We've got three sunroof suppliers asking for the same thing: a twin-head sewing station that sews a plastic guide strip onto both long edges of a panoramic roof shade. They do it one edge at a time on ordinary machines and the strips end up out of parallel. Shades are 600 to 900 mm wide, 400 to 1600 mm long and weigh under 1 kg. The stitch line sits 15 mm in from each edge, with 4 mm stitches at 1200 a minute. The strip is 20 x 0.8 mm and comes on 335 mm reels. One operator loads and unloads, and a shade has to be done in 45 s including handling. He also needs to see flaws in the dark cloth before it's sewn.

It has to fit a bay 5.5 m long and 2.3 m wide, at its widest setting. Cloth height should be 750 to 950 mm for someone standing, and nothing above 1.75 m, so reels and thread get changed without a step. Keep it under 1.1 t, and customers must be able to shift it around the hall without a crane. Supply is 380 V three-phase, 10 kW at most, plus 0.6 MPa air. The controls team builds a separate cabinet, so leave the drives to them, but carry their 15 inch operator screen (VESA 100 holes, 6.5 kg). Stops within reach at the screen and at each head, please, and if the air fails or someone hits a stop, the shade must stay held.

We expect to build about 20 a year. We have the usual special-machine shop: turning, milling, grinding, welding, laser, press brake, sawing, printing and assembly. Outside we can get castings of every sort, forgings, extrusions, mouldings, gears, springs, hardening and coating, and the normal catalogue motion and air parts.

The designer's answer:

**1. What the shade and the 45 s demand**

- Needle spacing: 600 − 2 × 15 = 570 mm up to 900 − 30 = 870 mm, so each head needs 150 mm of adjustment.
- Seam speed: 4 mm × 20 stitches/s = 80 mm/s. The longest seam takes 20 s. Both edges must be sewn in one pass, since two passes take 40 s before any travel or handling.
- Load cases: hard braking of the moving mass, an operator leaning on the table, the strip cut, and an air failure with a shade clamped.

**2. Move the shade, not the heads**

Travelling heads would mean two masses of about 110 kg each, with reels and cables, kept in step over 1.6 m. One table of about 130 kg carries the shade past two heads that stand still along the seam. I take the table.

It loads at the far end, runs forward at 500 mm/s and sews on the way back. For a 1600 mm shade that is about 4 s out, 20 s sewing and 1 s home.

**3. A straight 5 m track**

- The bed is a welded frame of four 50 x 50 x 6 steel tubes with bulkheads every 580 mm. Soles on the bulkheads are milled to one plane after welding, because welding pulls the frame.
- Two 70 x 75 aluminium extrusions lie on the soles and carry size 30 rails 182 mm apart. Sixteen brackets with jack screws set the beams straight. Rails straight on the weldment would need two 5 m strips milled true; this way eight small soles are enough.
- A 500 N lean at the table's outer edge, with the half fully out, acts 395 − 91 = 304 mm outside the rail. It lifts the other rail's carriages with 500 × 304 / 182 = 835 N, against carriages rated 38.7 kN.

**4. Table travel**

A 20 mm ball screw over 2.3 m would whirl near 630 rpm, which is about 210 mm/s at 20 mm lead. A module 2 rack has no such limit. A 24-tooth pinion (24 mm radius) on a 22 N m gearmotor gives about 900 N. Reaching 500 mm/s in 0.3 s takes 130 × 1.67 = 217 N. At full speed the table holds ½ × 130 × 0.5² = 16 J, and each end buffer takes 20 J. The motor's rotor adds a few joules through its 10:1 reducer, so the margin is thin and a stop at full speed has to be tested.

**5. A table that changes width between the heads**

The trestles are 426 mm wide and pass between head saddles 436 mm apart. Each table half slides 150 mm on them. One shaft with two pinions, each between an upper and a lower rack, moves the halves equally and oppositely, so they need one motor and stay centred. Each half moves out only after its head. At 500 mm/s the 5 mm gap beside a trestle can shear a hand: guards round the heads and the near end, interlocked so that bobbins and thread can still be changed and with the stop buttons left in reach, and a light curtain at the loading end are needed, and must fit the bay.

A fence on a ball screw with 1200 mm of stroke sets the length. Lit trays under opal acrylic show flaws from below, and a lamp on a gantry lights the cloth from above.

**6. Holding cloth 45 mm from the needle**

A padded bar swings down on each side through 85°. A 50 mm cylinder pulls with 1057 N on a 13.6 mm lever. At 115.5 mm that leaves 125 N on the cloth, plus the bar's weight. The 25 x 25 bar bows 3 mm over 1614 mm, so the pad has a 3 mm crown. Pilot-operated check valves hold the bars if the air fails, and detented valves stay put when the power goes. The bars and the fence's clamp can trap fingers, so the controls must let them shut only while the light curtain is clear.

**7. Stitching while the table keeps moving**

Stepping the table 4 mm in half a stitch (25 ms) needs 25.6 m/s² × 130 kg = 3.3 kN, more than the drive's 2.7 kN peak. So the table runs steadily and the needle travels with it. The needle is in the work for 174° of each turn, in which the table moves 1.9 mm. An eccentric with 0.5 mm throw rocks the needle frame 2 mm at the cloth. A second eccentric moves the feed dog equally.

Arm and base are sand-cast iron boxes with 10 mm side walls, 1° of draft and 4 mm of machining stock. At 20 of each hand a year a die would not pay. Belts drive the main shaft 1:1 and the hook at twice that speed.

**8. Strip, fed and cut at the needle**

A level blade shears 20 × 0.8 mm at about 25 MPa, or 400 N. A 5° rake brings this to about 90 N, within the 185 N of a 20 mm cylinder. A sprung roller presses the strip with 57 N onto a 36 mm driven roller. The reel has its own small motor, which runs only when a sensor sees the hanging strip drawn taut.

**9. Eleven servo axes**

| Axis | Needs | Has |
|---|---|---|
| Table travel | 217 N to accelerate | 900 N, 2700 N peak |
| Table width | carriage friction | 12 N m / 14 mm = 857 N |
| Length fence | carriage friction | 368 N |
| Head slides (2) | friction under about 110 kg | 1470 N |
| Head shafts (2) | piercing force, to be measured | 2.2 N m / 17 mm = 129 N at mid-stroke, 388 N peak |
| Strip feeds (2) | pull off the slack loop | 1.8 N m / 18 mm = 100 N; the grip slips first |
| Needle feeds (2) | rocking the frame 20 times a second, to be measured | 0.64 N m |

No axis is vertical, so none has a brake.

**10. How the pieces are made**

- Bed, pedestal and gantry tubes: sawn and welded S235. Most covers: laser-cut sheet, folded where needed.
- Table plates and trestles: 6061, routed or laser-cut.
- Needle frame, feet and levers: milled. Most sliding blocks and guides: phosphor bronze.
- Head shafts: turned. Knives, apart from the bought counter-knives: O1 tool steel, hardened and then ground.
- Bought: servos, rails, racks, screws, cylinders, hooks, belts, lamps and sensors.

**11. Cables and air**

The drag chain between the beams bends at 48 mm. Chain cable of 6 mm needs 7.5 × 6 = 45 mm, so the table gets ten separate leads in two layers and one air tube. The motors on each head share one hybrid cable in its own conduit; the control leads run beside the air hoses. Everything ends at two connectors on the bed.

**12. Assembly and service**

1. Weld the bed, mill its soles and level it, then fit beams, brackets, rails and rack.
2. Bolt on the pedestals and fit the head slides. Build the table base and width drive.
3. Add table halves and clamps, then spine, fence and gantry.
4. Build each head from the hook shaft up: base, feeder, needle plate, then arm. Tension the belts and time the hook.
5. Add reels, thread stands and screen.
6. Lay cables and hoses, test the stops, then close the covers.

Bobbins come out toward the table. The needle frame is oiled and set through a window in the face plate.

**13. Check against the brief**

- Shade width and length: met, needles 570 to 870 mm apart, fence for 400 to 1600 mm.
- 45 s: to be tested. Motion takes about 25 s plus clamping and trimming, which leaves some 18 s for handling.
- 4 mm stitches at 1200/min: to be tested for stitch quality.
- Stitch line 15 mm in, strips parallel: not shown. One pass sews both edges, but the fence is only 44 mm wide and nothing locates the shade's sides. The loading end needs side stops, clear of the heads' path, and the buyer must say how far out of parallel the strips may be.
- Strip: the channel is 20.6 mm wide for the 20 mm strip, and the stand takes 335 mm reels. Their bore and width, drawn as 15 and 30 mm, have to be asked of the buyer.
- Bay: missed so far. The machine alone fits, about 5.01 m long and 2.04 m wide with the heads out, but the guards and curtain have still to be laid out in the 0.49 m of length and 0.26 m of width that are left.
- Cloth height: met, 835 mm against 750 to 950 mm. Top: met, 1553 mm at the thread masts against 1750 mm; the reels end at 1408 mm.
- Mass: estimated 960 kg, to be weighed. The guards and other additions asked for here must stay within the 140 kg left below 1.1 t, and have still to be added up.
- Moving without a crane: missed so far. Twelve 100 kg castors carry 1200 kg in all, but bed and table weigh about 530 kg over the bed's four, so the pedestals' castors must take part of that. On an uneven floor they may not, so the bed needs stronger castors, chosen for the table at either end; taller ones need new plates.
- Power: met, 4.65 kW of servos at rated load and about 0.25 kW for the rest leave 5.1 kW of the 10 kW for losses. At peak torque and working speed the seven axes that sew give only 3.7 kW. Air: met, the cylinders run on 0.6 MPa, those of the presser feet through a regulator.
- Screen: met, VESA 100; its 6.5 kg at 0.77 m put 49 N m on the 40 x 40 x 3 arm, about 10 MPa against 235 MPa. Stops: three buttons about 1.25 m up, but their reach stays open until the guards are laid out.
- Shade stays held: missed so far. Detents keep every clamp shut after a stop. If the air fails, check valves hold the two long bars, but the small clamp at the fence has none. Its cylinder needs one too.
- Seeing flaws: to be tested with dark cloth. The lit tops are two strips 215 mm wide; the rest of the shade has only the lamp above.

Weak spots: the width coupling under the table has no guard, and the width racks have only filler blocks beside their pinions, so a finger can still reach them. Both need covers, those of the racks with only a slot for the hangers that carry them, and slim enough to pass the saddles and clamp cylinders. The light leads pass the tray floors without a grommet, and the screw beside each hole leaves no room for one. Each lead needs a shrunk-on sleeve there, or it may chafe and short. Each table half overhangs a single size 15 carriage per trestle, so leaning loads need a test. A 500 N lean beside one trestle puts 500 × 0.21 = 105 N m on its carriage, about all that size stands, and a longer carriage would run off its rail. So each half needs two carriages per trestle, on a rail of its own beside the other half's, with new trestles and carriers to suit. The table base may sag by 1 to 8 mm between its carriages, depending on how level they hold its ends, which has to be measured. It needs a third pair of carriages midway, under a base with smaller windows, and the sag worked out for that. Most strength cases and the earth and current paths are also still to be proved.

None of the changes I ask for above is in the model that follows yet. I hold its release for the guards, curtain, covers, side stops, table base, trestles, carriers, carriages and their rails, castors, fence valve and lead sleeves.

design.py (build123d, millimetres) builds the pieces and their assembly, and ends with product, the parts list, where each made piece names the folder of its shop programs. Its other words: bodies: what moves as one, the first standing still; joins: how the copies of a body hold; joints: a tree, each at 0 in the pose drawn; flexible: thin and springy; stops: copies that meet at the end of a range; loops: pins that close a linkage; couples: gears, screws, belts and cables; followers: pushed along until they touch; springs: their two ends; cables: drawn only; order: each copy with the way it comes from, and how far; show: about six seconds of the product at work; prop: only held or worked on; slings: cloth or cord fast to two bodies; bends: pressed aside as the other moves; yearly: how many are made in a year; spec: the ratings, loads, sizes and flows of such a product; drives: what moves each axis; tools: tool points with their payload; tolerances: datums, sizes and fits that matter, by piece. Part 1 of 8:

FILE: design.py
"""Twin-head sewing station that sews guide strips to both edges of a sunroof shade."""
import math
from contextlib import contextmanager

from build123d import *


def both(half, middle=0):
    return middle - half, middle + half


def grid(us, vs):
    return [(u, v) for u in us for v in vs]


def square(pitch, u=0, v=0):
    return grid(both(pitch / 2, u), both(pitch / 2, v))


def row(first, pitch, count):
    return [first + k * pitch for k in range(count)]


def mid(span):
    return (span[0] + span[-1]) / 2


def size(span):
    return span[-1] - span[0]


# ---- Standard parts: thread: pitch, clearance hole, cap head, hexagon key, nut across flats, nut height
METRIC = {3: (0.5, 3.4, 5.5, 2.5, 5.5, 2.4), 4: (0.7, 4.5, 7, 3, 7, 3.2), 5: (0.8, 5.5, 8.5, 4, 8, 4.7), 6: (1, 6.6, 10, 5, 10, 5.2),
          8: (1.25, 9, 13, 6, 13, 6.8), 10: (1.5, 11, 16, 8, 16, 8.4), 12: (1.75, 13.5, 18, 10, 18, 10.8), 16: (2, 17.5, 24, 14, 24, 14.8)}
BUTTON = {3: (5.7, 1.65, 2), 4: (7.6, 2.2, 2.5), 5: (9.5, 2.75, 3), 6: (10.5, 3.3, 4)}  # ISO 7380: head, height, key
SUNK = 2.24  # ISO 10642: head diameter over thread diameter
# profile rails: width, height, hole pitch, screw, counterbore, its depth; blocks: top, gap, width, length, steel length, hole pitches, thread, depth
RAILS = {15: (15, 15, 60, 4, 7.5, 5.3), 20: (20, 17.5, 60, 5, 9.5, 8.5), 30: (28, 26, 80, 8, 14, 12)}
BLOCKS = {15: (28, 4.3, 34, 61, 39, 26, 26, 4, 6), 20: (30, 4.6, 44, 77, 50, 36, 32, 5, 7), 30: (45, 6, 60, 97, 70, 40, 40, 8, 11)}
BEARINGS = {6001: (12, 28, 8), 6002: (15, 32, 9)}
INNER_RING = {6001: 17.1, 6002: 20.4}
BUSHES = {8: (12, 8), 10: (16, 20), 15: (22, 20), 20: (25, 10)}  # sintered bronze: outside, length
THIN_BUSHES, HOOK_BUSH = {6: 10, 8: 15}, 25  # lengths of the bushes with a wall of 1, and of the hook shaft's
KEYS = {14: (5, 3, 2.3), 15: (5, 3, 2.3), 19: (6, 3.5, 2.8)}  # DIN 6885 by shaft: width, depth in the shaft and in the hub
KEY_LENGTH, DOG_POINT, FLAT, LEAD_IN = 18, (3.5, 2.5), 1, 0.5  # ISO 4028 M5; the flat on a motor shaft; chamfer of a seat
COLLAR, COUPLING, WIDTH_COUPLING = (6, 10), (30, 32), (40, 50)  # wall and width; diameters and lengths
PIN, PIN_SEAT, LINK, GAP = 8, 10, 8, 0.2  # link pins, their pressed length, the links' thickness, end play
RUNNING, TIGHT, K5, N7 = 0.04, 0.03, 0.01, 0.02  # play; interference of pins, of bearings on shafts and in housings
LAPPED, END_PLAY = 0.02, 0.03  # play of the needle bar; end play of the hook shaft
GUIDE_PLAY, PIVOT_PLAY, FORK_PLAY = 0.05, 0.08, 0.08  # of the needle frame in its guide and along its pivot; of die block and rocker block in their forks
OPEN_HOLE = 1.5  # over the screw, where holes lie a metre or more apart
SEAT = {number: sizes[1] - N7 for number, sizes in BEARINGS.items()}
# servo flanges: pilot, bolt circle, screw, shaft, shaft length, flange thickness
SERVOS = {60: (50, 70, 5, 14, 30, 8), 80: (70, 90, 6, 19, 35, 10)}
# ISO 21287 compact cylinders: body, length without stroke, hole pitch, thread, rod, rod thread (the 32 is ordered with M6)
CYLINDERS = {12: (27.5, 35, 16, 4, 6, 3), 20: (35.5, 37, 22, 5, 10, 6), 32: (47, 44, 32.5, 6, 12, 6), 50: (65.5, 45, 46.5, 8, 16, 10)}
ROD_OUT = {12: 4.5, 20: 6, 32: 7, 50: 8}  # a retracted rod stands out so far
CLINCH_HOLE, WASHER, LOCK_WASHER = 5.4, 1.6, 2.5  # the hole for a self-clinching nut M4; thicknesses for M6
HEX_RODS, CYLINDER_SWITCH = {12: 5.2, 20: 9}, 18  # across flats: these rods can't turn; an end switch from its end
BELT_PITCH, BELT_WIDTH, BELT_LAND, BELT_BACK = 5, 15, 0.57, 1.2  # HTD 5M
PULLEY_HUB, PULLEY_WIDTH = 9, 20
IDLER_TEETH, IDLER_HUB, IDLER_THROW, IDLER_FOOT, IDLER_SINK = 28, 24, 3, 1, 7  # eccentric belt tensioner
SHEET, BEND = 2, 2  # covers, and their inner bend radius
HARNESS_BOX, HARNESS_SCREWS = (40, 50, 110), grid([0], both(10))
LOOM_PITCH, VALVE_PITCH = 4.2, 60

# ---- Bed: x = 0 is its middle, y = 0 the pedestals' fronts
BED_Y, BED_Z, BED_HALF = (-2060, 2940), (95, 368), 150
TUBE, TUBE_WALL, BULKHEAD = 50, 6, 8
TUBE_X = BED_HALF - TUBE / 2
TUBE_Z = (BED_Z[0] + TUBE / 2, BED_Z[1] - TUBE / 2)
TUBE_Y = (BED_Y[0] + SHEET + BULKHEAD, BED_Y[1] - SHEET - BULKHEAD)
STATIONS = row(-1510, 580, 8)  # bulkheads, soles and beam brackets
FOOT_ROWS, FOOT_X, FOOT_PLATE = (-1810, -860, 90, 1500, 2690), 122, 12
CASTOR_ROWS, CASTOR_AT, CASTOR_HEIGHT = (-860, 1500), (70, -55), 76
SOLE_Z, SOLE_HALF = (383, 393), 105
JACK_X, JACK_Y = 130, (BED_Y[0] + 45, BED_Y[1] - 45)
BEAM_X, BEAM_Z, BEAM_Y = (37, 107), (SOLE_Z[1], 468), (BED_Y[0] + 10, BED_Y[1] - 10)
BEAM_ROOM = ((49, 95), (403, 448))
BEAM_SLOTS, CAP = (410, 450), 4
COVER_Y, COVER_Z = (-1970, 520, 2850), (BED_Z[1] + 1, BEAM_Z[1] - 2)
COVER_SCREWS = [(y, 413) for y in (-1936, -1755, -1575, -1200, -620, -420, -100, 600, 1100, 1700, 2260, 2820)]
BRACKET_X, BRACKET_WIDTH, BRACKET_WALL, BRACKET_RIB = BEAM_X[1] + SHEET, 50, 8, 10
BRACKET_TOP, BRACKET_FOOT, BRACKET_LUG = 464, (48, 76), (16, 16)  # reach and width of the foot; reach and height of the lug
BRACKET_SCREWS, BRACKET_BOLTS, BRACKET_HOLE = grid(both(15), [425]), grid([135], both(22)), 7.5  # the wide holes let the beams be set straight
BRACKET_JACKS = grid(both(15), [BRACKET_TOP - BRACKET_LUG[1] / 2])
BEAM_SCREWS, BEAM_JACKS = ([(station + y, z) for station in STATIONS for y, z in spots] for spots in (BRACKET_SCREWS, BRACKET_JACKS))
FOOT_BOLTS = [(x, station + y) for station in STATIONS for x, y in BRACKET_BOLTS]
RAIL_X, RAIL_LENGTH = 91, 4960
TRAVEL = (-2200, 10)
RACK_MODULE, PINION_TEETH, PINION_Y = 2, 24, 740
RACK_LINE, RACK_BACK, RACK_HEIGHT, RACK_Y = -38, 21, 30, (-1640, 790)
RACK_SCREWS = grid([-50], row(-1540, 200, 12))
STRIKER_X, STRIKER_Y, BUFFER, BUFFER_PAD, BUFFER_AXIS = 49, 2370, (20, 56, 36), 30, 25
BUFFER_Y = tuple(STRIKER_Y + end + k * (20 + BUFFER_PAD + BUFFER[1] / 2) for end, k in zip(TRAVEL, (-1, 1)))
SKIRT_Y = ((BED_Y[0] + SHEET, -70), (510, BED_Y[1] - SHEET))
SKIRT_SCREWS = (grid(row(-2000, 625, 4), TUBE_Z), grid(row(580, 765, 4), TUBE_Z))
END_SCREWS = grid(both(90), (130, 330))
LID_AT, LID = (-1028, 290), (100, 56)
LID_SCREWS = grid(both(42, LID_AT[0]), both(20, LID_AT[1]))
CONNECTOR_Z, CONNECTOR, CONNECTOR_SCREWS = (290, 220), (112, 36), grid(both(65), both(16))  # size 24 B housings
TIE_BOLTS, BED_EARTH = grid((100, 340), TUBE_Z), (-112, 200)
TRAY_Y, TRAY_HALF = (-2000, -300), 34
CHAIN, CHAIN_SIDE, CHAIN_BAR, CHAIN_PIVOT = (62, 28, 40), 6, 16, 10  # width, height and pitch; over two side plates; cross bars; hollow pivots
CHAIN_END, CHAIN_BRACKET = (600, 509), 36  # y and z of the moving end; length of an end bracket
CHAIN_SLOPES = (0,) * 31 + (8, 45, 90, 140) + (180,) * 5  # of the links in turn, from the moving end
CHAIN_PINS = [Vector(CHAIN_END[0] - CHAIN_BRACKET, CHAIN_END[1])]
for slope in CHAIN_SLOPES:
    CHAIN_PINS.append(CHAIN_PINS[-1] - Vector(CHAIN[2], 0).rotate(Axis.Z, slope))
CHAIN_FOOT = round(CHAIN_PINS[-1].X) + CHAIN_BRACKET  # y of the fixed end
CHAIN_FOOT_SCREWS, CHAIN_END_SCREWS, CHAIN_INLET = grid(both(18), [CHAIN_FOOT - 10]), grid(both(18), [527]), CHAIN_FOOT + 55
CHAIN_WALL = 1.5
CHAIN_LANES, CHAIN_LAYERS = row(-15.5, 6.2, 6), both(3.2)  # its leads lie side by side, in an inner and an outer layer

# ---- Pedestals and head slides, as on the right
PED_X, PED_Y, PED_TOP = (162, 873), (0, 440), (435, 445)
POST, POST_WALL, LEG_WALL, GLAZING = 40, 3, 5, 5
POST_X, POST_Y = (PED_X[0] + POST / 2, PED_X[1] - POST / 2), (PED_Y[0] + GLAZING + POST / 2, PED_Y[1] - GLAZING - POST / 2)
POST_Z = (BED_Z[0], PED_TOP[0])
POST_SCREWS = both(135, mid(POST_Z))
PED_FEET, PED_CASTORS = grid((225, 818), (42, 398)), grid((310, 750), (90, 350))
HEAD = (285, 270, 835)  # the needle hole, for the narrowest shade
STROKE = 150  # of each head and each table half
SLIDE_Y, SLIDE_BAR, SLIDE_X = both(145, HEAD[1]), (30, 50), (140, PED_X[1])
SLIDE_BOLTS, SLIDE_RAIL = (240, 430, 620, 790), (215, 865)
SADDLE_Z = (PED_TOP[1] + SLIDE_BAR[1] + BLOCKS[20][0], 550)
SLIDE_BLOCKS = (275, 510)
SHOULDER_X = 650
END_COVER_TOP, WAY_COVER_X, WAY_COVER_TOP = 556, (702, PED_X[1]), SADDLE_Z[0] - 1.5
WAY_COVER_SCREWS = grid(both(110, HEAD[1]), [543])
DUCT_X, DUCT_Y, DUCT_HEIGHT = (190, 865), (15, 100), 14
DUCT_SCREWS, CONDUIT_HOLE, MOTOR_HOLE = grid((210, 845), [mid(DUCT_Y)]), (630, 38), (826, 185)
PED_EARTH = (300, 220)
BOARD_AT, BOARD, BOARD_SCREWS, STANDOFF = (560, 220), (370, 80), grid((*both(180), *both(35)), both(35)), 10
# Ball screw axes, along z from the fixed bearing's shoulder with y up
SCREW_HEIGHT, SCREW_HALF, SCREW_BOLTS = 43, 35, both(12)
BEARING_BLOCK, BEARING_CAP, CAP_SCREWS = (-18, 8), 5, square(32)
MOTOR_SEAT, COUPLING_END = (-94, -79), -46
BUMPER, SWITCH_AT = 10, (28, -14)
NUT_FLANGE, NUT_BODY, NUT_BLOCK, NUT_SEAT = 10, 41, 36, SADDLE_Z[0] - PED_TOP[1] - SCREW_HEIGHT
NUT_SCREWS, NUT_BOLTS, NUT_BACK = square(47 / math.sqrt(2)), grid(both(27), both(9, NUT_BLOCK / 2)), -24
NUT_FIRST = BEARING_BLOCK[1] + BUMPER + NUT_FLANGE
SCREW_SPARE = NUT_FIRST + NUT_BODY + BUMPER + BEARING_BLOCK[1]  # thread that the stroke can't use
# Screen
SCREEN_POST, SCREEN_ARM_Z, SCREEN_ARM_END, SCREEN_FOOT = (700, 485), (970, 1010), 26, square(56)
SCREEN, SCREEN_AT, SCREEN_TILT = (70, 400, 260), (1250, 1035), 15  # thickness, width, height; y and z of its lower back edge
SCREEN_BRACKET, VESA = 5, square(100, 0, 100)

# ---- Table, at the far end of its travel and at its narrowest
BASE_Z = (BEAM_Z[1] + BLOCKS[30][0], BEAM_Z[1] + BLOCKS[30][0] + 20)
BASE_HALF, BASE_Y, TABLE_BLOCKS, BASE_WING = 125, (CHAIN_END[0], 2445), (660, 2260), (185, 22)  # a wing lies under each end of a trestle
PINION_X = RACK_LINE + RACK_MODULE * PINION_TEETH / 2
PINION_Z, PINION_WIDTH, PINION_HUB = BEAM_Z[1] + 4, 24, (36, 13)
REDUCER_SHAFT, REDUCER_PLATE, REDUCER_BOLTS = 40, ((-44, 48), both(60), 12), grid(both(22), both(51))  # from the pinion's axis
TRAVEL_SWITCHES = (2310, 2425)  # each comes over a buffer just before the table ends its travel
CABLE_HOLE, TABLE_BOX, TABLE_EARTH = (0, 652), (-65, 810), (-65, 870)
PINION_CUP, PINION_CUP_SCREWS = ((-21, 47), both(34), (-39, 0)), grid([41], both(14))  # from the pinion's axis, under the reducer plate
NIP_GUARD, NIP_X, NIP_SCREWS = (26, 25, 22), 30, both(7)
TRESTLE_Y, TRESTLE_TOP, TRESTLE_BOLTS, PLATE = (900, 2040), 590, (-170, -80, 80, 170), 20
CROSS_RAIL, CROSS_BLOCK, CROSS_STOP = (2, 213), 32.5, (560, 582)
CROSS_STOP_PLATE = 4
TRESTLE_HOLE, TABLE_VALVES = (-60, 566), (-130, 563)
CABLE_TUBE, CABLE_TUBE_Y, CABLE_OUTLET = (22, 1.5), (TRESTLE_Y[0] - 15, TRESTLE_Y[1] + 55), 1900
WIDTH_Z, WIDTH_TEETH, WIDTH_SHAFT, WIDTH_HUB = 566, 28, (877, 2126), (25, 12)
WIDTH_RACK, WIDTH_FACE, WIDTH_BACK = (-170, 60), (24, 36), 11  # lower rack; faces from the trestle's middle
WIDTH_PINIONS = [y + WIDTH_FACE[1] - 0.5 for y in TRESTLE_Y]  # their rear faces
WIDTH_PIN, WIDTH_KEY = size(WIDTH_FACE) + WIDTH_HUB[1] / 2, (WIDTH_SHAFT[1] - KEY_LENGTH - 2, WIDTH_SHAFT[1] - 2)
WIDTH_SWITCHES, SHOE_SCREWS = grid((66, 205), [546]), grid(both(10), [18])  # the lower rack's end is the flag of both switches
RACK_BOLTS, HANGER = (26, 50), 6
CARRIER_Z, CARRIER_X, CARRIER_Y = (TRESTLE_TOP + BLOCKS[15][0], 638), (2, 200), (-30, WIDTH_FACE[1])
SPINE_Z, SPINE, SPINE_Y, STUB_Y = (645, 685), 40, (805, 2410), (450, 640)
SPINE_POSTS, SPINE_BOLTS, POST_BOLTS, POST_PLATE = (620, 815, 2150, 2360), both(10), both(33), 15
GANTRY_Y, GANTRY_TOP, LAMP = (STUB_Y[0] + 20, SPINE_Y[1] - 20), 1340, (50, 1200, 34)
LAMP_AT, LAMP_SCREWS = 1700, both(500)
TAIL_STROKE, TAIL_SHOULDER, TAIL_PAD, TAIL_PLATE = 1200, 1030, 30, 8
TAIL_RAIL = (1040, 2308)
TAIL_Y = TAIL_SHOULDER + NUT_FIRST + TAIL_STROKE + NUT_BLOCK / 2
TAIL_Z = SPINE_Z[1] + TAIL_PAD + SCREW_HEIGHT
ANVIL, TAIL_REACH, TAIL_SPACER, TAIL_BOLTS = 10, 40, 21, both(12)  # the finger meets the anvil 1 before its stroke ends
TAIL_CHAIN, TAIL_CHAIN_X, TAIL_CHAIN_Z = (18, 15, 24), -42, (SPINE_Z[0] + 4, SPINE_Z[1] + BLOCKS[15][0])  # width, height, link
TAIL_CHAIN_Y, TAIL_CHAIN_SCREWS = (1590, 1700, TAIL_Y + 10), (-20, -8)  # bend, fixed end, moving end; from each end
TAIL_TRAY_Y, TAIL_TRAY_SCREWS = (980, 1720), grid(row(1070, 300, 3), [SPINE_Z[0] + 27])
TRAY_X, TRAY_Z, TRAY_WALL, TRAY_LIP, HALF_Y = (54, 232), (735, 827), 3, 24, (650, 2290)
TOP_X, TOP_SINK, TOP_SCREWS = (30, 245), 3.5, grid((70, 216), row(700, 385, 5))
RIB, RIB_X, RIB_BOLTS = 15, (60, 200), (80, 180)
RISER_AT, RISER_Z, RISER_INLET = (190, 695), (520, TRAY_Z[0]), 610  # the upright that takes the light bar's lead into the tray
POST_PLUG, PLUG_WAY = 12, (-10, 0)  # a tapped plate in a tube's end, and its hole for a lead
END_WALL, END_BOLTS = 15, (90, 196)
CLAMP_X, CLAMP_Z, CLAMP_SHAFT, CLAMP_OPEN = 115, (682, 882), 20, 85
BOX_HALF, BOX_Z, BOX_BACK, BOX_CUP, BOX_ROOM = 43, (650, 914), 12, 38, 28
BOX_SCREWS, BOX_BOLTS, BOX_DOWELS = grid(both(37), (700, 864)), grid([-20], (760, 800)), grid(both(37), [mid(BOX_Z)])
CRANK, CRANK_HUB, CRANK_WIDTH = 18.5, 17, 12
CRANK_PIN = (CRANK * math.cos(math.radians(CLAMP_OPEN / 2)), CRANK * math.sin(math.radians(CLAMP_OPEN / 2)))
# The cylinder stands under the crank pin, so that its links are upright at both ends of the stroke.
CLAMP_CYLINDER, CLAMP_STROKE, ROD_EYE, CYLINDER_DROP = (CLAMP_X + CRANK_PIN[0], 84), 25, 20, 12
EYE_Z = CARRIER_Z[0] - CYLINDER_DROP + ROD_OUT[50] + CLAMP_STROKE + ROD_EYE
CLAMP_LINK, EYE_PIN = CLAMP_Z[0] + CRANK_PIN[1] - EYE_Z, CRANK_WIDTH + 2 * (LINK + 2 * GAP)
BAR_U, BAR_V, BAR_PAD, ARM = (103, 128), (-42, -17), 6, 12  # from the arm's pivot, shut; the pad meets the table 1 before the stroke ends
BAR_SCREWS = [(mid(BAR_U) - 5, mid(BAR_V) + 5), (mid(BAR_U) + 5, mid(BAR_V) - 5)]
BAR_LENGTH, PAD_WIDTH, PAD_CROWN = size(HALF_Y) - 2 * (ARM + 1), 20, 3  # 125 N, evenly spread, bow the bar by 3

# ---- Sewing head, as on the right: the origin is the needle hole, +x runs to the handwheel
NOSE, COLUMN, ARM_HALF, COLUMN_HALF = -35, (300, 420), 60, 80
NOSE_Z, THROAT_Z, ARM_TOP, TOP_COVER = 55, 97, 232, 8
DECK = SADDLE_Z[1] - HEAD[2]
BASE_FRONT, BASE_DEPTH = 25, -110
WALL, CROSS_WALL, STOCK, DRAFT = 10, 20, 4, 1
NOSE_WALL = 45
COLUMN_SCREWS, COLUMN_DOWELS = grid((333, 383), both(48)), grid([358], both(52))
BASE_BOLTS = grid((COLUMN[0] + 11, COLUMN[1] - 10), both(55))
TOP_COVER_SCREWS = grid((-20, 110, 250), both(55)) + grid((335, 385), both(75))
FACE, FACE_SCREWS, FACE_DOWELS = 6, grid(both(55), (80, 205)), grid(both(55), [170])
SIDE_COVERS = (((69, 137), (140, 213)), ((145, 253), (119, 208)))
BELT_COVER_X, BELT_COVER_Z, BELT_COVER_SCREWS = 527, (-277, ARM_TOP + TOP_COVER), grid([410], (200, 40, -55, -135))
MAIN_Z, HOOK_Z, FEED_Z, JACK_Z, MOTOR_Y = 175, -28, -80, -212.5, -165
BELT_X, MOTOR_COVER_X = row(COLUMN[1] + 1, PULLEY_WIDTH + 2, 3), 457  # the pulleys of the motor's, the hook's and the main belt
HOOK_IDLER, MAIN_IDLER = (-32, -125), (-38.5, 90)  # on the slack sides
MOTOR_WHEELS = ((30, (0, JACK_Z)), (30, (MOTOR_Y, JACK_Z)))  # teeth and centres, round each belt
HOOK_WHEELS = ((40, (0, JACK_Z)), (20, (0, HOOK_Z)), (IDLER_TEETH, HOOK_IDLER))
MAIN_WHEELS = ((30, (0, JACK_Z)), (30, (0, MAIN_Z)), (IDLER_TEETH, MAIN_IDLER))
SHAFT_KEYS = [both(KEY_LENGTH / 2, x + PULLEY_WIDTH / 2) for x in BELT_X]
HOOK_FACE, NEEDLE_GUARD = 0.87, 0.82  # from the needle's axis
MOTOR_PLATE = ((405, COLUMN[1]), (-213, -COLUMN_HALF - 3), (DECK, -165))
MOTOR_PLATE_BOLTS = grid([mid(MOTOR_PLATE[0])], (-200, -100))
# The shafts turn toward the back at the top. From needle-up: the take-up is highest at 65 degrees, the needle is in the work
# from 93 to 267, the hook takes the loop at 204, when the needle has risen 2, and the take-up is lowest at 295.
THROW, NEEDLE_LINK, NEEDLE_TIP, NEEDLE_SHANK, HOOK_PHASE = 17, 50, 16, 8.4, 45
CRANK_X, LEVER_X, LINK_X = (26.5, NOSE_WALL - GAP), 22, 13.7
CRANK_PIN_LENGTHS = (13, CRANK_X[0] - LINK_X + LINK / 2 + GAP)  # pressed, running
FRAME_PIN_LENGTHS = (PIN_SEAT, THIN_BUSHES[8] + PIVOT_PLAY)
CLAMP_PIN_Z, NEEDLE_BAR = MAIN_Z + THROW - NEEDLE_LINK, (46, 206)
TAKE_UP_Z, TAKE_UP, TAKE_UP_DROOP = MAIN_Z + 40, 100, 20  # pivot; length of the arm, and its angle under the level at mid-swing
TAKE_UP_GUARD, TAKE_UP_GUARD_Z, TAKE_UP_GUARD_SCREWS = (32, 108), (140, 228), grid([54], both(30, 184))
THREAD_EYE, ROOF_GUIDE, FACE_GUIDES, ARM_GUIDES = 20, (-27, -45), [(-35, 462), (54, 140)], [(-20, 135), (-14, 72)]
NOSE_GUIDE, FRAME_THREAD_GUIDE, BAR_EYE = (-22, 44), (-12, 7), -4.9
FRAME_X, FRAME_PIVOT, FRAME_HALF, FRAME_LUGS = (-16, -8), 220, 12, ((68, 98), (152, 170))
BOSS_LENGTH, FRAME_WING, FRAME_TONGUE = FRAME_X[0] - NOSE - PIVOT_PLAY / 2, -24, ((-38, -24), (68, 88))
FRAME_GUIDE_Y, FRAME_GUIDE_SCREWS = (-48, -26), grid((-43, -31), [mid(FRAME_TONGUE[1])])
# The inner foot has a sprung bar of its own in the needle frame; the presser foot picks it up by its cross pin.
INNER_Y, INNER_LIFT, INNER_REST, INNER_BAR, INNER_BLOCK = -15, 7.5, 0.5, (15, 180), 12
INNER_SOLE, INNER_BLOCK_Z = INNER_REST + INNER_LIFT, FRAME_LUGS[0][1] + INNER_LIFT + INNER_BLOCK / 2
INNER_SPRING = (INNER_BLOCK_Z + INNER_BLOCK / 2, FRAME_LUGS[1][0])
DIE_BLOCK, ROCKER_BLOCK, ROCKER_FLANGE = 14, 32, 2
# A throw of 0.5 carries needle and dog 2 mm while the needle is in the work; the table moves 1.9 in that time at 4 mm a stitch.
CAM, CAM_OFFSET, CAM_WIDTH, CAM_HUB = 24, 0.5, 10, 30
FEED_CRANK, FEED_X, FEED_ARM_X = 40, 346, -11
FEED_PHASE = 163  # the eccentric stands square to its rod at needle-up, so that the dog travels with the needle
FEED_CAM = Vector(CAM_OFFSET, 0).rotate(Axis.Z, FEED_PHASE)
FEED_ROD = Vector(FEED_CRANK, FEED_Z - JACK_Z) - FEED_CAM
DOG_Z, DOG_BASE, DOG_SCREWS = -7.2, -4.7, grid([FEED_ARM_X], (24, 32))
NEEDLE_PLATE, PLATE_SCREWS, PLATE_POST = 4, grid([35], both(55)), (22, -119)
PLATE_Y, RAMP, RAMP_ANGLE = (-132, 146), 36, 15
SHELF_X, SHELF_Y, SHELF_LIP = (NOSE, 135), (PLATE_Y[1] + 1, 960), 16  # carries the shade's edge behind the head
SHELF_SCREWS, SHELF_BOLTS = grid([mid(SHELF_X)], row(175, 95, 3)), grid([mid(SHELF_X)], (116, 160))
TRIMMER_AT, TRIMMER_SCREWS, TRIMMER_STROKE = (-75, -26), grid(both(19), [-97]), 25
CATCHER_Z, CATCHER_HALF, CATCHER_NOSE, CATCHER_NOTCH = (-9.6, -8.1), 4.5, (2, -14), (-1.5, -24)  # between dog and hook
TRIMMER_EDGE, COUNTER_KNIFE, COUNTER_KNIFE_SCREWS = -18, (8, 0.6), grid([0], (-52, -44))
KNIFE_GUIDE_Y, KNIFE_GUIDE_Z, KNIFE_GUIDE_SCREWS = (-36, -22), -13, grid(both(9), [-29])
BOBBIN_SENSOR_AT, BOBBIN_SENSOR_TURN, BOBBIN_SENSOR_HOLES = (-25, -21), -62, grid(both(8.5), [0])
BOBBIN_SENSOR_SCREWS = [tuple(Vector(BOBBIN_SENSOR_AT) + Vector(p).rotate(Axis.Z, BOBBIN_SENSOR_TURN))[:2] for p in BOBBIN_SENSOR_HOLES]
PRESSER_Y, PRESSER_LIFT, FINGER_Z, FINGER_Y = 24, 15, 117, 36
PRESSER_SOLE, TOE, TOE_ANGLE = (PRESSER_LIFT + 0.5, PRESSER_LIFT + 3.5), (-30, -18), 25
INNER_PIN_Z = PRESSER_SOLE[1] + 1.5
HOOD_X, HOOD_TOP, ROOF, UPRIGHTS, ROCKER_Z = (NOSE, 205), 470, 4, (29, 200), 330
UPRIGHT, UPRIGHT_BOLTS, HOOD_SCREWS = 10, both(36), (270, 440)
TENSIONS, NEEDLE_LAMP, STOP_AT = grid([38], (245, 290)), (150, 110), (125, 415)
FACE_WINDOW, LAMP_SINK, PRE_TENSION, HOOD_TENSION = ((-19, 26), (63, 184)), (34, 70, 8), (-12, 417), (-20, 412)
THREAD_SENSOR, THREAD_SENSOR_AT, SENSOR_EYE = (16, 44, 24), (39, 172), (13, 18)  # across, up and out; its eye, across and out
NIPPER, NIPPER_AT, NIPPER_EYE, UNIT_FOOT, UNIT_SCREWS = (16, 36, 20), (39, 74), (9, 25), 5, grid([0], both(13))
ROUND_PLUG, SQUARE_PLUG, ARM_SCREW = (14, (13, 441)), (16, (10, 258)), (NOSE_WALL + CROSS_WALL / 2, 190)  # size and place
REGULATOR_AT, REGULATOR, REGULATOR_SCREWS = (17, 386), (44, 18, 44), (0, 16)
RATING_PLATE = (306, 376), (139, 167)
OILER_AT, OILER, OILER_SCREWS = (155, -38), (44, 30, 34), grid(both(16), [0])
HOOD_WAY, OIL_WAYS, BASE_OIL_WAY = (-30, 400), [(16, -28), (120, -40)], (345, -20)  # holes in rocker plate, top cover and base
PAN_X, PAN_Z, PAN_SCREWS = (BASE_FRONT + 2, 292), -135, grid((70, 250), [-95])
VALVES_AT, HEAD_BOX, HEAD_EARTH = (255, -45), (232, -197), (190, -28)
VALVE_SCREWS = grid(both(VALVE_PITCH / 2, VALVES_AT[0]), [VALVES_AT[1]])
SADDLE_X, SADDLE_Y, SADDLE_SINK = (-67, COLUMN[1] + 4), (-245, -215, 175), 10
# Strip feeder
PLINTH_X, PLINTH_Y, PLINTH_TOP, PLINTH_WALL, PLINTH_FOOT = (-65, 255), (-224, -58), -150, 3, 20
PLINTH_SCREWS = grid((-40, 225), (PLINTH_Y[0] - 13, PLINTH_Y[1] + 13))
FEEDER_X, FEEDER, FEEDER_Y, FEEDER_LEG = (36, 114), 12, -140, (-124, -92)
FEEDER_BOLTS, FEEDER_WINDOW = (both(8, mid(FEEDER_LEG)), (-200, -170)), ((-118, -77), (19, 64))
ROLLER_Z, ROLLER, PINCH, STRIP_MOTOR, STRIP = 32, 36, 20, (-185, -95.5), 20
PINCH_Y, PINCH_PIVOT, PINCH_TAIL, PINCH_GAP = FEEDER_Y - (ROLLER + PINCH) / 2, 58, 100, 3.5  # the spring's 39 N give 57 N on the strip
ROLLER_CORE, STRIP_PULLEY_X, STRIP_IDLER = 28, FEEDER_X[1] - FEEDER / 2 - IDLER_FOOT - PULLEY_WIDTH, (-153.5, -57)
STRIP_WHEELS = ((16, STRIP_MOTOR), (IDLER_TEETH, STRIP_IDLER), (48, (FEEDER_Y, ROLLER_Z)))
FEEDER_FACE = FEEDER_X[0] - FEEDER / 2
PINCH_X = FEEDER_FACE - GAP - LINK / 2
SPRING_Z, SPRING_Y, SPRING_SCREWS = 96, (PINCH_Y + 5, PINCH_Y + 25.5), grid([FEEDER_Y + 5], (91, 103))
CUTTER_Y, CUTTER_Z, KNIFE_Y, KNIFE_PLAY, CUTTER_HALF = -90, 47, (-81, -78), 0.6, 23
CUTTER_SCREWS = grid(both(15, CUTTER_Y), [75])
CHANNEL_X, CHANNEL_Y, CHANNEL_Z, CHANNEL_FLOOR = -19, (FEEDER_Y + 23, -60), (5, 13), 3
CHANNEL_SCREWS, CHANNEL_LID = grid((-110, -98), [9]), grid([21], [-68])
LOWER_KNIFE_Y, LOWER_KNIFE_SCREWS = (KNIFE_Y[0] - 12, KNIFE_Y[0] - LAPPED), grid(both(14.7), [KNIFE_Y[0] - 7.5])
HORN_X, HORN_Y, HORN_TOP = (STRIP / 2 + 0.5, STRIP / 2 + 4), KNIFE_Y[0] - 3, 20.5  # the lower knife's guides, beside the strip
TONGUE, CHUTE_RADIUS, CHUTE_SCREWS = [(-43, 7), (-32, 13)], ROLLER / 2 + 4, [(FEEDER_Y - 31, 12), (FEEDER_Y - 21, 11)]
KNIFE_EDGE, KNIFE_BEVEL, KNIFE_RAKE = CHANNEL_Z[1] + SHEET + 1.5, 4, 5  # middle of the edge; height of the bevel; degrees
GUARD_X, GUARD_ROOM, GUARD_WALL = (STRIP_PULLEY_X - PULLEY_HUB - 3, FEEDER_X[1] - FEEDER / 2), 3.5, 2.5  # a clear cover over the belt
GUARD_SCREWS = [(-199, -30), (-132, -80)]
# Instruments: width and length of the face; the middle of the back, which leans on a bracket
DIAL_TILT, INSTRUMENT_CASE, INSTRUMENT_COVER, INSTRUMENT_SCREWS = 45, 15, 15, grid(both(20), [0])
MONITOR, MONITOR_AT, MONITOR_FLANGE = (88, 70), (208, -183, 39), grid([0], (-16, -32))
MONITOR_SCREWS = [tuple(Vector(MONITOR_AT[1:]) + Vector(p).rotate(Axis.Z, DIAL_TILT))[:2] for p in MONITOR_FLANGE]
COUNTER, COUNTER_AT, COUNTER_SCREWS = (122, 84), (339, -174, 96), grid((325, 365), [92])
AMPLIFIER, AMPLIFIER_AT, AMPLIFIER_SCREWS = (54, 24, 46), (266, -122), grid((266, 282), [-36])
# Reel and thread stand
REEL_POST, SHOE, SHOE_POCKET = (70, -295), (54, 25), 10
REEL_AT, REEL, REEL_WIDTH, REEL_WINDOWS = (-400, 405), 335, 30, (95, 78)
REEL_BOX, REEL_VENT, REEL_MOTOR = ((20, 140), (-445, -112), (315, 459)), ((-408, -296), (398, 446)), (-149.5, 385)
CHEEKS, CHEEK, SHELF, REEL_HOOD_SCREWS = (30, 77, 135), 10, 10, [345]
CHEEK_BOLTS, MOTOR_CHEEK_BOLTS = (-425, -340, -135), both(20, REEL_MOTOR[0])
REEL_BOLTS = grid(CHEEKS[::2], CHEEK_BOLTS) + grid(CHEEKS[1:2], MOTOR_CHEEK_BOLTS)
REEL_WHEELS, REEL_PULLEY_X, REEL_LEAD = ((48, REEL_AT), (16, REEL_MOTOR)), CHEEKS[1] - CHEEK / 2 - 1 - PULLEY_HUB, (84, -250)
LOOP_SENSOR_AT, LOOP_SENSOR_SCREWS = (0, REEL_POST[1] - 35, 200), both(8)  # the face of its bracket
LOOP_SENSOR, LOOP_SENSOR_NUT = 18, 24  # its thread, and its nuts across flats
MAST_HOLDER = 20
MAST, MAST_AT, MAST_Z, MAST_SCREWS = 16, (310, -150), (195, 708), grid([310], (-62, -30))
SPOOL_Z, SPOOLS, GUIDE_Z = 276, (77, 190), (500, 688)
LOWER_REACH, HOOK_WIRE, HOOK_BEND, HOOK_SEAT = 56, 2.5, 3, 12
HOOK_LEGS, HOOK_RETURN = (42, 52, 50), 145  # the thread hook: out, down, and back up; its second bend in degrees

# ---- Materials and the machine's colour
STEEL, PANEL, STAINLESS, SHAFT, KNIFE, IRON = "mild steel S235", "steel DC01", "stainless steel 304", "steel C45", "tool steel O1", "cast iron"
CASE = "case-hardening steel 16MnCr5"
ALU, PROFILE, ALU_SHEET = "aluminium 6061-T6", "aluminium 6063-T6", "aluminium 5052-H32"
PALE = "#d3d5cb paint"

# ---- Features
WAYS = {"+X": (1, 0, 0), "-X": (-1, 0, 0), "+Y": (0, 1, 0), "-Y": (0, -1, 0), "+Z": (0, 0, 1), "-Z": (0, 0, -1)}
UP, DOWN = (Align.CENTER, Align.CENTER, Align.MIN), (Align.CENTER, Align.CENTER, Align.MAX)
CUT = Mode.SUBTRACT
AXIS = [(0, 0)]
SIDEWAYS, FRONTAL = Plane.YZ, Plane.XZ


def on(side, level, points=AXIS):
    """Places on the face that looks toward side, at that level; the points give the other two coordinates in x, y, z order."""
    k = "XYZ".index(side[1])
    return [Plane((*p[:k], level, *p[k:]), x_dir=(0, 1, 0) if k == 0 else (1, 0, 0), z_dir=WAYS[side]).location for p in points]


def at(side, level, u=0, v=0):
    return on(side, level, [(u, v)])[0]


def block(xs, ys, zs, mode=Mode.ADD):
    with Locations((mid(xs), mid(ys), mid(zs))):
        Box(size(xs), size(ys), size(zs), mode=mode)


def boss(d, places, height, mode=Mode.ADD):
    with Locations(*places):
        Cylinder(d / 2, height, align=UP, mode=mode)


def bore(d, places, depth):
    with Locations(*places):
        Cylinder(d / 2, depth, align=DOWN, mode=CUT)


def seat(d, places, depth):
    """A bore with a lead-in, for a bush or a bearing."""
    bore(d, places, depth)
    with Locations(*places):
        Cone(d / 2, d / 2 + LEAD_IN, LEAD_IN, align=DOWN, mode=CUT)


def clearance(m, places, depth):
    bore(METRIC[m][1], places, depth)


def drilled(d, places, depth):
    """A blind hole that ends in the drill's point."""
    bore(d, places, depth)
    with Locations(*[p * Pos(0, 0, -depth) for p in places]):
        Cone(0, d / 2, d / 2 / math.tan(math.radians(59)), align=DOWN, mode=CUT)


def tapped(m, places, depth):
    """A blind thread; the core hole runs on under it."""
    bore(m, places, depth)
    drilled(round(m - METRIC[m][0] + 0.001, 1), places, depth + 2.5 * METRIC[m][0])


def countersunk(m, places, depth):
    clearance(m, places, depth)
    with Locations(*places):
        Cone(0, SUNK * m / 2, SUNK * m / 2, align=DOWN, mode=CUT)


def counterbored(m, places, depth, sink):
    clearance(m, places, depth)
    bore(METRIC[m][2] + 1, places, sink)


def set_screw_hole(d, hub, level):
    """M5 through a hub on the z axis, toward +x."""
    bore(5, on("+X", hub / 2, [(0, level)]), hub / 2)


def spot(d, level):
    """Takes the dog point of a set screw, on the +x side of a shaft."""
    drilled(DOG_POINT[0] + 0.1, on("+X", d / 2, [(0, level)]), DOG_POINT[1])


def keyseat(d, span):
    """For a parallel key, on the +x side of a shaft."""
    width, depth, _ = KEYS[d]
    with BuildSketch(SIDEWAYS.offset(d / 2 - depth)) as slot:
        with Locations((0, mid(span))):
            SlotOverall(size(span), width, rotation=90)
    extrude(slot.sketch, depth, mode=CUT)


def keyway(d, span):
    """Through a hub, on its -x side."""
    width, _, depth = KEYS[d]
    block((-d / 2 - depth, 0), both(width / 2 + 0.01), span, CUT)


def panel(us, vs, radius=0, mode=Mode.ADD):
    """A rectangle in the open sketch."""
    with Locations((mid(us), mid(vs))):
        RectangleRounded(size(us), size(vs), radius, mode=mode) if radius else Rectangle(size(us), size(vs), mode=mode)


def discs(d, points, mode=Mode.ADD):
    with Locations(*points):
        Circle(d / 2, mode=mode)


def outline(points, radius=0, plane=Plane.XY):
    """A closed outline with all its corners rounded."""
    with BuildSketch(plane) as shape:
        Polygon(*points, align=None)
        if radius:
            fillet(shape.vertices(), radius)
    return shape.sketch


def folded(points, width, plane=Plane.XY, t=SHEET, radius=BEND):
    """A strip of sheet, folded along the corners of its middle line, and as wide to both sides of the plane."""
    ways = [(Vector(b) - Vector(a)).normalized() for a, b in zip(points, points[1:])]
    normals = [Vector(-w.Y, w.X) for w in ways]
    out = [normals[0], *[(a + b) / (1 + a.dot(b)) for a, b in zip(normals, normals[1:])], normals[-1]]
    sides = [[Vector(p) + n * (s * t / 2) for p, n in zip(points, out)] for s in (1, -1)]
    with BuildPart() as strip:
        with BuildSketch(plane) as section:
            Polygon(*[(p.X, p.Y) for p in sides[0] + sides[1][::-1]], align=None)
            for k, (a, b) in enumerate(zip(ways, ways[1:]), 1):
                inner = a.cross(b).Z < 0
                fillet(section.vertices().sort_by_distance(sides[inner][k])[0], radius)
                fillet(section.vertices().sort_by_distance(sides[not inner][k])[0], radius + t)
        extrude(amount=width / 2, both=True)
    return strip.part


def eyes(points, radii, plane=Plane.XY):
    """The outline of a link: two round ends and their tangents."""
    a, b = (Vector(p) for p in points)
    along = (b - a).normalized()
    lean = math.degrees(math.acos((radii[0] - radii[1]) / (b - a).length))
    n1, n2 = along.rotate(Axis.Z, lean), along.rotate(Axis.Z, -lean)
    with BuildSketch(plane) as shape:
        with BuildLine():
            Line(a + n1 * radii[0], b + n1 * radii[1])
            ThreePointArc(b + n1 * radii[1], b + along * radii[1], b + n2 * radii[1])
            Line(b + n2 * radii[1], a + n2 * radii[0])
            ThreePointArc(a + n2 * radii[0], a - along * radii[0], a + n1 * radii[0])
        make_face()
    return shape.sketch


def turned(points, axis=Axis.Z):
    """A body of revolution from (diameter, level) points."""
    plane = Plane.XZ if axis == Axis.Z else Plane((0, 0, 0), x_dir=(0, 0, 1), z_dir=(0, 1, 0))
    revolve(outline([(d / 2, level) for d, level in points], plane=plane), axis)


def shaft(d, start, end, edge=0.5):
    turned([(0, start), (d - 2 * edge, start), (d, start + edge), (d, end - edge), (d - 2 * edge, end), (0, end)])


def tube(w, h, wall, span, plane):
    """A length of square tube along the plane's normal."""
    with BuildSketch(plane.offset(span[0])) as section:
        RectangleRounded(w, h, 1.5 * wall)
        RectangleRounded(w - 2 * wall, h - 2 * wall, wall / 2, mode=CUT)
    extrude(section.sketch, size(span))


ALONG_Y = Plane((0, 0, 0), x_dir=(0, 0, 1), z_dir=(0, 1, 0))


def thread(m, places, depth, male=False, pitch=None):
    """The threads of a bought part."""
    return [{"male": male, "d": m, "pitch": pitch or METRIC[m][0], "from": list(p.position), "to": list((p * Pos(0, 0, -depth)).position)} for p in places]


# ---- Standard parts
def hexagon(flats, level, height, mode=Mode.ADD):
    with BuildSketch(Plane.XY.offset(level)) as shape:
        RegularPolygon(flats / 2, 6, major_radius=False)
    extrude(shape.sketch, height, mode=mode)


def make_cap_screw(m, length):
    with BuildPart() as screw:
        turned([(0, -length), (m, -length), (m, 0), (METRIC[m][2], 0), (METRIC[m][2], m), (0, m)])
        hexagon(METRIC[m][3], m, -m / 2, CUT)
    return screw.part


def make_button_screw(m, length):
    head, height, key = BUTTON[m]
    with BuildPart() as screw:
        turned([(0, -length), (m, -length), (m, 0), (head, 0), (head, 0.3 * height), (0.55 * head, height), (0, height)])
        hexagon(key, height, -0.6 * height, CUT)
    return screw.part


def make_countersunk_screw(m, length):
    with BuildPart() as screw:
        turned([(0, -length), (m, -length), (m, (1 - SUNK) * m / 2), (SUNK * m, 0), (0, 0)])
        hexagon(BUTTON[m][2], 0, -0.4 * m, CUT)
    return screw.part


def make_set_screw(m, length):
    with BuildPart() as screw:
        Cylinder(m / 2, length, align=DOWN)
        hexagon(m / 2 if m != 3 else 1.5, 0, -length / 2.5, CUT)
    return screw.part


def make_dog_screw():
    d, length = DOG_POINT
    with BuildPart() as screw:
        turned([(0, -8), (d, -8), (d, length - 8), (5, length - 8), (5, 0), (0, 0)])
        hexagon(2.5, 0, -3, CUT)
    return screw.part


def make_key():
    with BuildPart() as key:
        with BuildSketch():
            SlotOverall(KEY_LENGTH, KEYS[15][0], rotation=90)
        extrude(amount=KEYS[15][0])
    return key.part


def make_stud(m, length):
    with BuildPart() as stud:
        Cylinder(m / 2, length, align=DOWN)
    return stud.part


def make_nut(m):
    with BuildPart() as nut:
        hexagon(METRIC[m][4], 0, METRIC[m][5])
        Hole(m / 2)
    return nut.part


def make_stop_nut():
    with BuildPart() as nut:
        hexagon(METRIC[6][4], 0, METRIC[6][5])
        boss(9, on("+Z", METRIC[6][5]), 1.8)
        Hole(3)
    return nut.part


def make_washer():
    return make_ring(6.4, 12, WASHER)


def make_large_washer():
    return make_ring(6.4, 18, WASHER)


def make_lock_washer():
    return make_ring(6.5, 13.5, LOCK_WASHER)


def make_clinch_nut():
    with BuildPart() as nut:
        turned([(4, -0.9), (CLINCH_HOLE, -0.9), (CLINCH_HOLE, 0), (7.9, 0), (7.9, 2), (4, 2)])
    return nut.part


def make_earth_lug():
    with BuildPart() as lug:
        boss(10, on("+Z", 0), 1)
        block((3, 16), both(2), (0, 1))
        block((7, 16), both(2), (0, 4))
        bore(5.3, on("+Z", 1), 1)
    return lug.part


def dowel(d, length, grooved=0):
    """The ridges of a grooved or knurled end, which bite into the hole, are drawn as a plain collar"""
    with BuildPart() as pin:
        shaft(d, 0, length, d / 10)
        if grooved:
            shaft(d + 0.12, 0.6, grooved, 0.1)
    return pin.part


def make_ring(inner, outer, length, edge=0):
    with BuildPart() as ring:
        turned([(inner, 0), (outer, 0), (outer, length), (inner, length)])
        if edge:
            chamfer(ring.edges().filter_by(GeomType.CIRCLE), edge)
    return ring.part


def make_bearing_ring(number, outer):
    d, across, width = BEARINGS[number]
    return make_ring(INNER_RING[number] + 0.1, across, width) if outer else make_ring(d, INNER_RING[number], width)


def make_bush(d, length=0):
    return make_ring(d + RUNNING, BUSHES[d][0], length or BUSHES[d][1], 0.4)


def make_thin_bush(d):
    return make_ring(d, d + 2, THIN_BUSHES[d], 0.3)


def make_shaft_spacer(d, length):
    """Bears on the inner ring of a ball bearing only."""
    return make_ring(d + 0.1, d + 4, length)


def make_cable_bush(hole, length):
    """Its flange lies on z = 0; the ribs that grip the hole are left out"""
    with BuildPart() as bush:
        turned([(hole - 4, -length), (hole + RUNNING, -length), (hole + RUNNING, 0), (hole + 5, 0), (hole + 5, 3), (hole - 4, 3)])
    return bush.part


def make_collar(d):
    wall, width = COLLAR
    with BuildPart() as collar:
        add(make_ring(d, d + 2 * wall, width))
        set_screw_hole(d, d + 2 * wall, width / 2)
    return collar.part


def coupling_screws(sizes):
    return both(10.5, sizes[1] / 2)


def make_coupling(first, second, sizes=COUPLING, keyed=False):
    """Jaw coupling with a set screw in each hub; its hubs and spider are drawn as one"""
    d, length = sizes
    a, b = both(5, length / 2)
    with BuildPart() as coupling:
        turned([(first, 0), (d, 0), (d, a), (d - 3, a), (d - 3, b), (d, b), (d, length), (second, length), (second, length / 2), (first, length / 2)])
        for level in coupling_screws(sizes):
            set_screw_hole(first, d, level)
        if keyed:
            keyway(first, (0, length / 2))
            keyway(second, (length / 2, length))
    return coupling.part


def make_link_pin():
    """Pressed into one link below z = 0; the other turns on it under the head."""
    run = LINK + 2 * GAP
    with BuildPart() as pin:
        turned([(0, -PIN_SEAT), (PIN - 1, -PIN_SEAT), (PIN + TIGHT, 0.8 - PIN_SEAT), (PIN + TIGHT, -0.4), (PIN - RUNNING, 0), (PIN - RUNNING, run), (12, run), (12, run + 2), (0, run + 2)])
    return pin.part


def make_home_switch(reach=39):
    with BuildPart() as switch:
        turned([(0, -reach), (8, -reach), (8, 10), (5, 10), (5, 14), (0, 14)])
        hexagon(13, 0, 4)
    return switch.part


def make_width_switch():
    """Its face stands 2 from the side of the rack."""
    return make_home_switch(PLATE / 2 + WIDTH_FACE[0] - 2)


def make_harness_box():
    with BuildPart() as box:
        with BuildSketch():
            RectangleRounded(*HARNESS_BOX[:2], 3)
        extrude(amount=HARNESS_BOX[2])
        bore(4, on("-Z", 0, HARNESS_SCREWS), 12)
    return box.part


def rail_holes(kind, length):
    pitch = RAILS[kind][2]
    count = int((length - 16) // pitch) + 1
    return row(-pitch * (count - 1) / 2, pitch, count)


def rail_bar(kind, length, play=0, mode=Mode.ADD):
    w, h = RAILS[kind][0] / 2 + play, RAILS[kind][1]
    half = [(w, -play), (w, 0.45 * h), (0.72 * w, 0.58 * h), (0.72 * w, 0.68 * h), (w, 0.8 * h), (w, h + play)]
    extrude(outline(half + [(-u, v) for u, v in half[::-1]], plane=SIDEWAYS), length / 2, both=True, mode=mode)


def make_rail(kind, length):
    """Profile rail along x, its underside on z = 0."""
    _, height, _, m, head, sink = RAILS[kind]
    with BuildPart() as rail:
        rail_bar(kind, length)
        places = on("+Z", height, grid(rail_holes(kind, length), [0]))
        clearance(m, places, height)
        bore(head, places, sink)
    return rail.part


def block_holes(kind, u=0, v=0):
    return grid(both(BLOCKS[kind][5] / 2, u), both(BLOCKS[kind][6] / 2, v))


def make_rail_block(kind):
    top, gap, width, length, steel, _, _, m, depth = BLOCKS[kind]
    with BuildPart() as carriage:
        block(both(steel / 2), both(width / 2), (gap, top))
        block(both(length / 2), both(width / 2 - 0.5), (gap, top - 1.5))  # end caps with wipers
        rail_bar(kind, length, 0.08, CUT)
        bore(m, on("+Z", top, block_holes(kind)), depth)
    return carriage.part


def flange_holes(frame, u=0, v=0):
    return square(SERVOS[frame][1] / math.sqrt(2), u, v)

def make_servo_case(frame, length, gear=0):
    """AC servo with encoder and two sockets, behind a planetary reducer of that length if it has one; flange on z = 0, shaft toward +z."""
    pilot, _, m, d, _, flange = SERVOS[frame]
    with BuildPart() as case:
        with BuildSketch():
            RectangleRounded(frame, frame, 4)
        extrude(amount=-flange)
        if gear:
            boss(frame - 6, on("-Z", 0), gear)
        with BuildSketch(Plane.XY.offset(-gear - flange * (not gear))) as body:
            Rectangle(frame, frame)
            chamfer(body.vertices(), 0.31 * frame)
        extrude(amount=-length + flange * (not gear))
        boss(frame - 8, on("-Z", -gear - length), 24)  # encoder
        for level in (-gear - length + 12, -gear - length - 13):
            block((0, frame / 2 + 12), both(10), both(9, level))  # sockets for power and encoder
            bore(8, on("+X", frame / 2 + 12, [(0, level)]), 4)
        boss(pilot - 0.04, on("+Z", 0), 3)
        bore(d + 0.1, on("+Z", 3), 43)
        clearance(m, on("+Z", 0, flange_holes(frame)), flange)
    return case.part


def make_servo_shaft(frame, key=False, flat=False, length=0):
    d, length = SERVOS[frame][3], length or SERVOS[frame][4]
    with BuildPart() as rotor:
        shaft(d, -39.9, length)
        if key:
            width, depth, _ = KEYS[d]
            block((depth - width - d / 2, 0), both(width / 2), (8, length - 2))
        if flat:
            block((d / 2 - FLAT, d), both(d), (4, length), CUT)
    return rotor.part


def cylinder_length(kind, stroke):
    return CYLINDERS[kind][1] + stroke


def make_cylinder_body(kind, stroke):
    """Compact air cylinder, its front face on z = 0, the rod toward +z."""
    side, _, pitch, m, rod, _ = CYLINDERS[kind]
    length = cylinder_length(kind, stroke)
    with BuildPart() as body:
        with BuildSketch():
            RectangleRounded(side, side, side / 9)
        extrude(amount=-length)
        if kind in HEX_RODS:
            hexagon(HEX_RODS[kind] + 0.06, 0, -8, CUT)
        else:
            bore(rod + 0.1, on("+Z", 0), 8)
        bore(kind, on("+Z", -8), stroke + 6)
        bore(m, on("+Z", 0, square(pitch)), 2 * m)
        ports = on("+X", side / 2, [(0, -7), (0, 7 - length)])
        boss(8, ports, 9)  # push-in fittings
        if kind == 50:
            boss(13, ports, 7)  # pilot-operated check valves
        for level in (-CYLINDER_SWITCH, CYLINDER_SWITCH - length):
            block((side / 2, side / 2 + 3), both(2.5), both(4, level))  # end switches
    return body.part


def make_cylinder_rod(kind, stroke):
    """Piston and rod, drawn in."""
    (rod, m), out = CYLINDERS[kind][4:], ROD_OUT[kind]
    with BuildPart() as piston:
        boss(kind - 0.1, on("-Z", -8 - stroke), 6)
        if kind in HEX_RODS:
            hexagon(HEX_RODS[kind], out, -out - 8 - stroke)
        else:
            boss(rod, on("-Z", out), out + 8 + stroke)
        bore(m, on("+Z", out), 2 * m)
    return piston.part


def pitch_radius(teeth):
    return teeth * BELT_PITCH / (2 * math.pi)


def hub_diameter(teeth):
    return min(round(2 * pitch_radius(teeth)) - 2, 38)


def tip_radius(teeth):
    return pitch_radius(teeth) - BELT_LAND


def toothed_wheel(teeth):
    r = tip_radius(teeth)
    with BuildSketch(Plane.XY.offset(1.5)) as rim:
        Circle(r)
        with PolarLocations(r - 0.7, teeth):
            Circle(1.5, mode=CUT)
    extrude(rim.sketch, PULLEY_WIDTH - 3)
    boss(2 * r + 5, on("+Z", 0) + on("-Z", PULLEY_WIDTH), 1.5)


def pulley_screw(teeth, hub):
    """Where its set screw goes in: through the hub, or else between two teeth."""
    return on("+X", hub_diameter(teeth) / 2, [(0, -PULLEY_HUB / 2)]) if hub else on("+X", tip_radius(teeth), [(0, PULLEY_WIDTH / 2)])


def make_pulley(teeth, d, hub=False):
    """HTD 5M pulley with flanges, on z = 0; it has a hub below, or else a keyway."""
    with BuildPart() as pulley:
        toothed_wheel(teeth)
        if hub:
            boss(hub_diameter(teeth), on("-Z", 0), PULLEY_HUB)
        else:
            keyway(d, (0, PULLEY_WIDTH))
        bore(d, on("+Z", PULLEY_WIDTH), PULLEY_WIDTH + PULLEY_HUB)
        bore(5, pulley_screw(teeth, hub), pulley_screw(teeth, hub)[0].position.X)
    return pulley.part


def make_idler():
    with BuildPart() as idler:
        toothed_wheel(IDLER_TEETH)
        bore(IDLER_HUB + 0.1, on("+Z", PULLEY_WIDTH), PULLEY_WIDTH)
    return idler.part


def make_idler_hub():
    """A key in its socket turns it about its screw, which tightens the belt."""
    with BuildPart() as hub:
        boss(IDLER_HUB, on("+Z", -IDLER_FOOT), IDLER_FOOT + PULLEY_WIDTH)
        counterbored(6, on("+Z", PULLEY_WIDTH, [(IDLER_THROW, 0)]), IDLER_FOOT + PULLEY_WIDTH, IDLER_SINK)
        with BuildSketch(Plane.XY.offset(PULLEY_WIDTH)):
            with Locations((-7, 0)):
                RegularPolygon(2, 6, major_radius=False)
        extrude(amount=-5, mode=CUT)
    return hub.part


def make_idler_post(plane):
    return make_ring(6.6, 20, BELT_X[plane] - IDLER_FOOT - COLUMN[1])


def idler_screw(centre):
    return centre[0], centre[1] + IDLER_THROW


def wrapped(circles):
    """The taut outline round circles (centre, radius) that follow each other anticlockwise."""
    circles = [(Vector(centre), radius) for centre, radius in circles]
    pairs = list(zip(circles, circles[1:] + circles[:1]))
    normals = [(b - a).normalized().rotate(Axis.Z, -math.degrees(math.acos((p - q) / (b - a).length))) for (a, p), (b, q) in pairs]
    with BuildSketch(SIDEWAYS) as shape:
        with BuildLine():
            for ((a, p), (b, q)), n, following in zip(pairs, normals, normals[1:] + normals[:1]):
                Line(a + n * p, b + n * q)
                TangentArc(b + n * q, b + following * q, tangent=n.rotate(Axis.Z, 90))
        make_face()
    return shape.sketch


def belt_line(wheels, off):
    """The outline round wheels (teeth, centre), so far outside their pitch circles."""
    return wrapped([(centre, pitch_radius(teeth) + off) for teeth, centre in wheels])


def make_belt(*wheels):
    """Timing belt in the plane x = 0; its teeth are left out"""
    with BuildPart() as belt:
        for off, mode in ((BELT_BACK, Mode.ADD), (0.02 - BELT_LAND, CUT)):
            extrude(belt_line(wheels, off), BELT_WIDTH / 2, both=True, mode=mode)
    return belt.part


def make_pinion(module, teeth, width, d, hub, hub_length, key=False):
    """Involute pinion on z = 0 with a tooth toward +x, and its hub above: with keyway and set screw, or else drilled for a cross pin."""
    r, pressure = module * teeth / 2, math.radians(20)
    base, involute = r * math.cos(pressure), lambda a: math.tan(a) - a
    half = lambda q: (math.pi / 2 - 0.06) / teeth + involute(pressure) - involute(math.acos(min(base / q, 1)))
    radii = [r - 1.25 * module, base, r - 0.35 * module, r + 0.1 * module, r + 0.55 * module, r + module]
    flank = [(q, -half(q)) for q in radii] + [(q, half(q)) for q in radii[::-1]]
    with BuildPart() as pinion:
        extrude(outline([(q * math.cos(a + k * 2 * math.pi / teeth), q * math.sin(a + k * 2 * math.pi / teeth)) for k in range(teeth) for q, a in flank]), width)
        boss(hub, on("+Z", width), hub_length)
        bore(d, on("+Z", width + hub_length), width + hub_length)
        bore(5, on("+X", hub / 2, [(0, width + hub_length / 2)]), hub / 2 if key else hub)
        if key:
            keyway(d, (0, width + hub_length))
    return pinion.part


def rack_outline(module, span, back, plane):
    """A rack along u, its pitch line on v = 0, its teeth toward +v, and a gap at u = 0."""
    pitch, lean = math.pi * module, math.tan(math.radians(20)) * module
    gaps = [k * pitch for k in range(math.ceil(span[0] / pitch + 0.5), math.floor(span[1] / pitch - 0.5) + 1)]
    tooth = [(-pitch / 4 - lean, module), (-pitch / 4 + 1.25 * lean, -1.25 * module), (pitch / 4 - 1.25 * lean, -1.25 * module), (pitch / 4 + lean, module)]
    return outline([(span[0], -back), (span[1], -back), (span[1], module), *[(g + u, v) for g in gaps for u, v in tooth][::-1], (span[0], module)], plane=plane)


# ---- Bed
def bed_tube(upper):
    with BuildPart() as piece:
        tube(TUBE, TUBE, TUBE_WALL, TUBE_Y, ALONG_Y)
        bore(5, on("+X", TUBE / 2, [(y, 0) for screws in SKIRT_SCREWS for y, _ in screws[::2]]), TUBE_WALL)
        bore(6, on("+X", TUBE / 2, [(y, 0) for y, _ in TIE_BOLTS[::2]]), TUBE_WALL)
        if upper:
            bore(6, on("+Z", TUBE / 2, [(x - TUBE_X, y) for x, y in FOOT_BOLTS]), TUBE_WALL)
            bore(10, on("+Z", TUBE / 2, grid([JACK_X - TUBE_X], JACK_Y)), TUBE_WALL)
        else:
            bore(20, on("-Z", -TUBE / 2, grid([FOOT_X - TUBE_X], FOOT_ROWS)), TUBE_WALL)  # room for the studs of the feet
    return piece.part


def make_upper_tube():
    return bed_tube(True)


def make_lower_tube():
    return bed_tube(False)


def make_bulkhead():
    """Spaces the four tubes."""
    with BuildPart() as piece:
        with BuildSketch(FRONTAL):
            panel(both(BED_HALF - TUBE), (BED_Z[0], SOLE_Z[0]))
            panel(both(BED_HALF - 3), (BED_Z[0] + TUBE, BED_Z[1] - TUBE))
            panel(both(80), (150, 320), 20, CUT)
            discs(5, [BED_EARTH], CUT)
        extrude(amount=BULKHEAD / 2, both=True)
    return piece.part
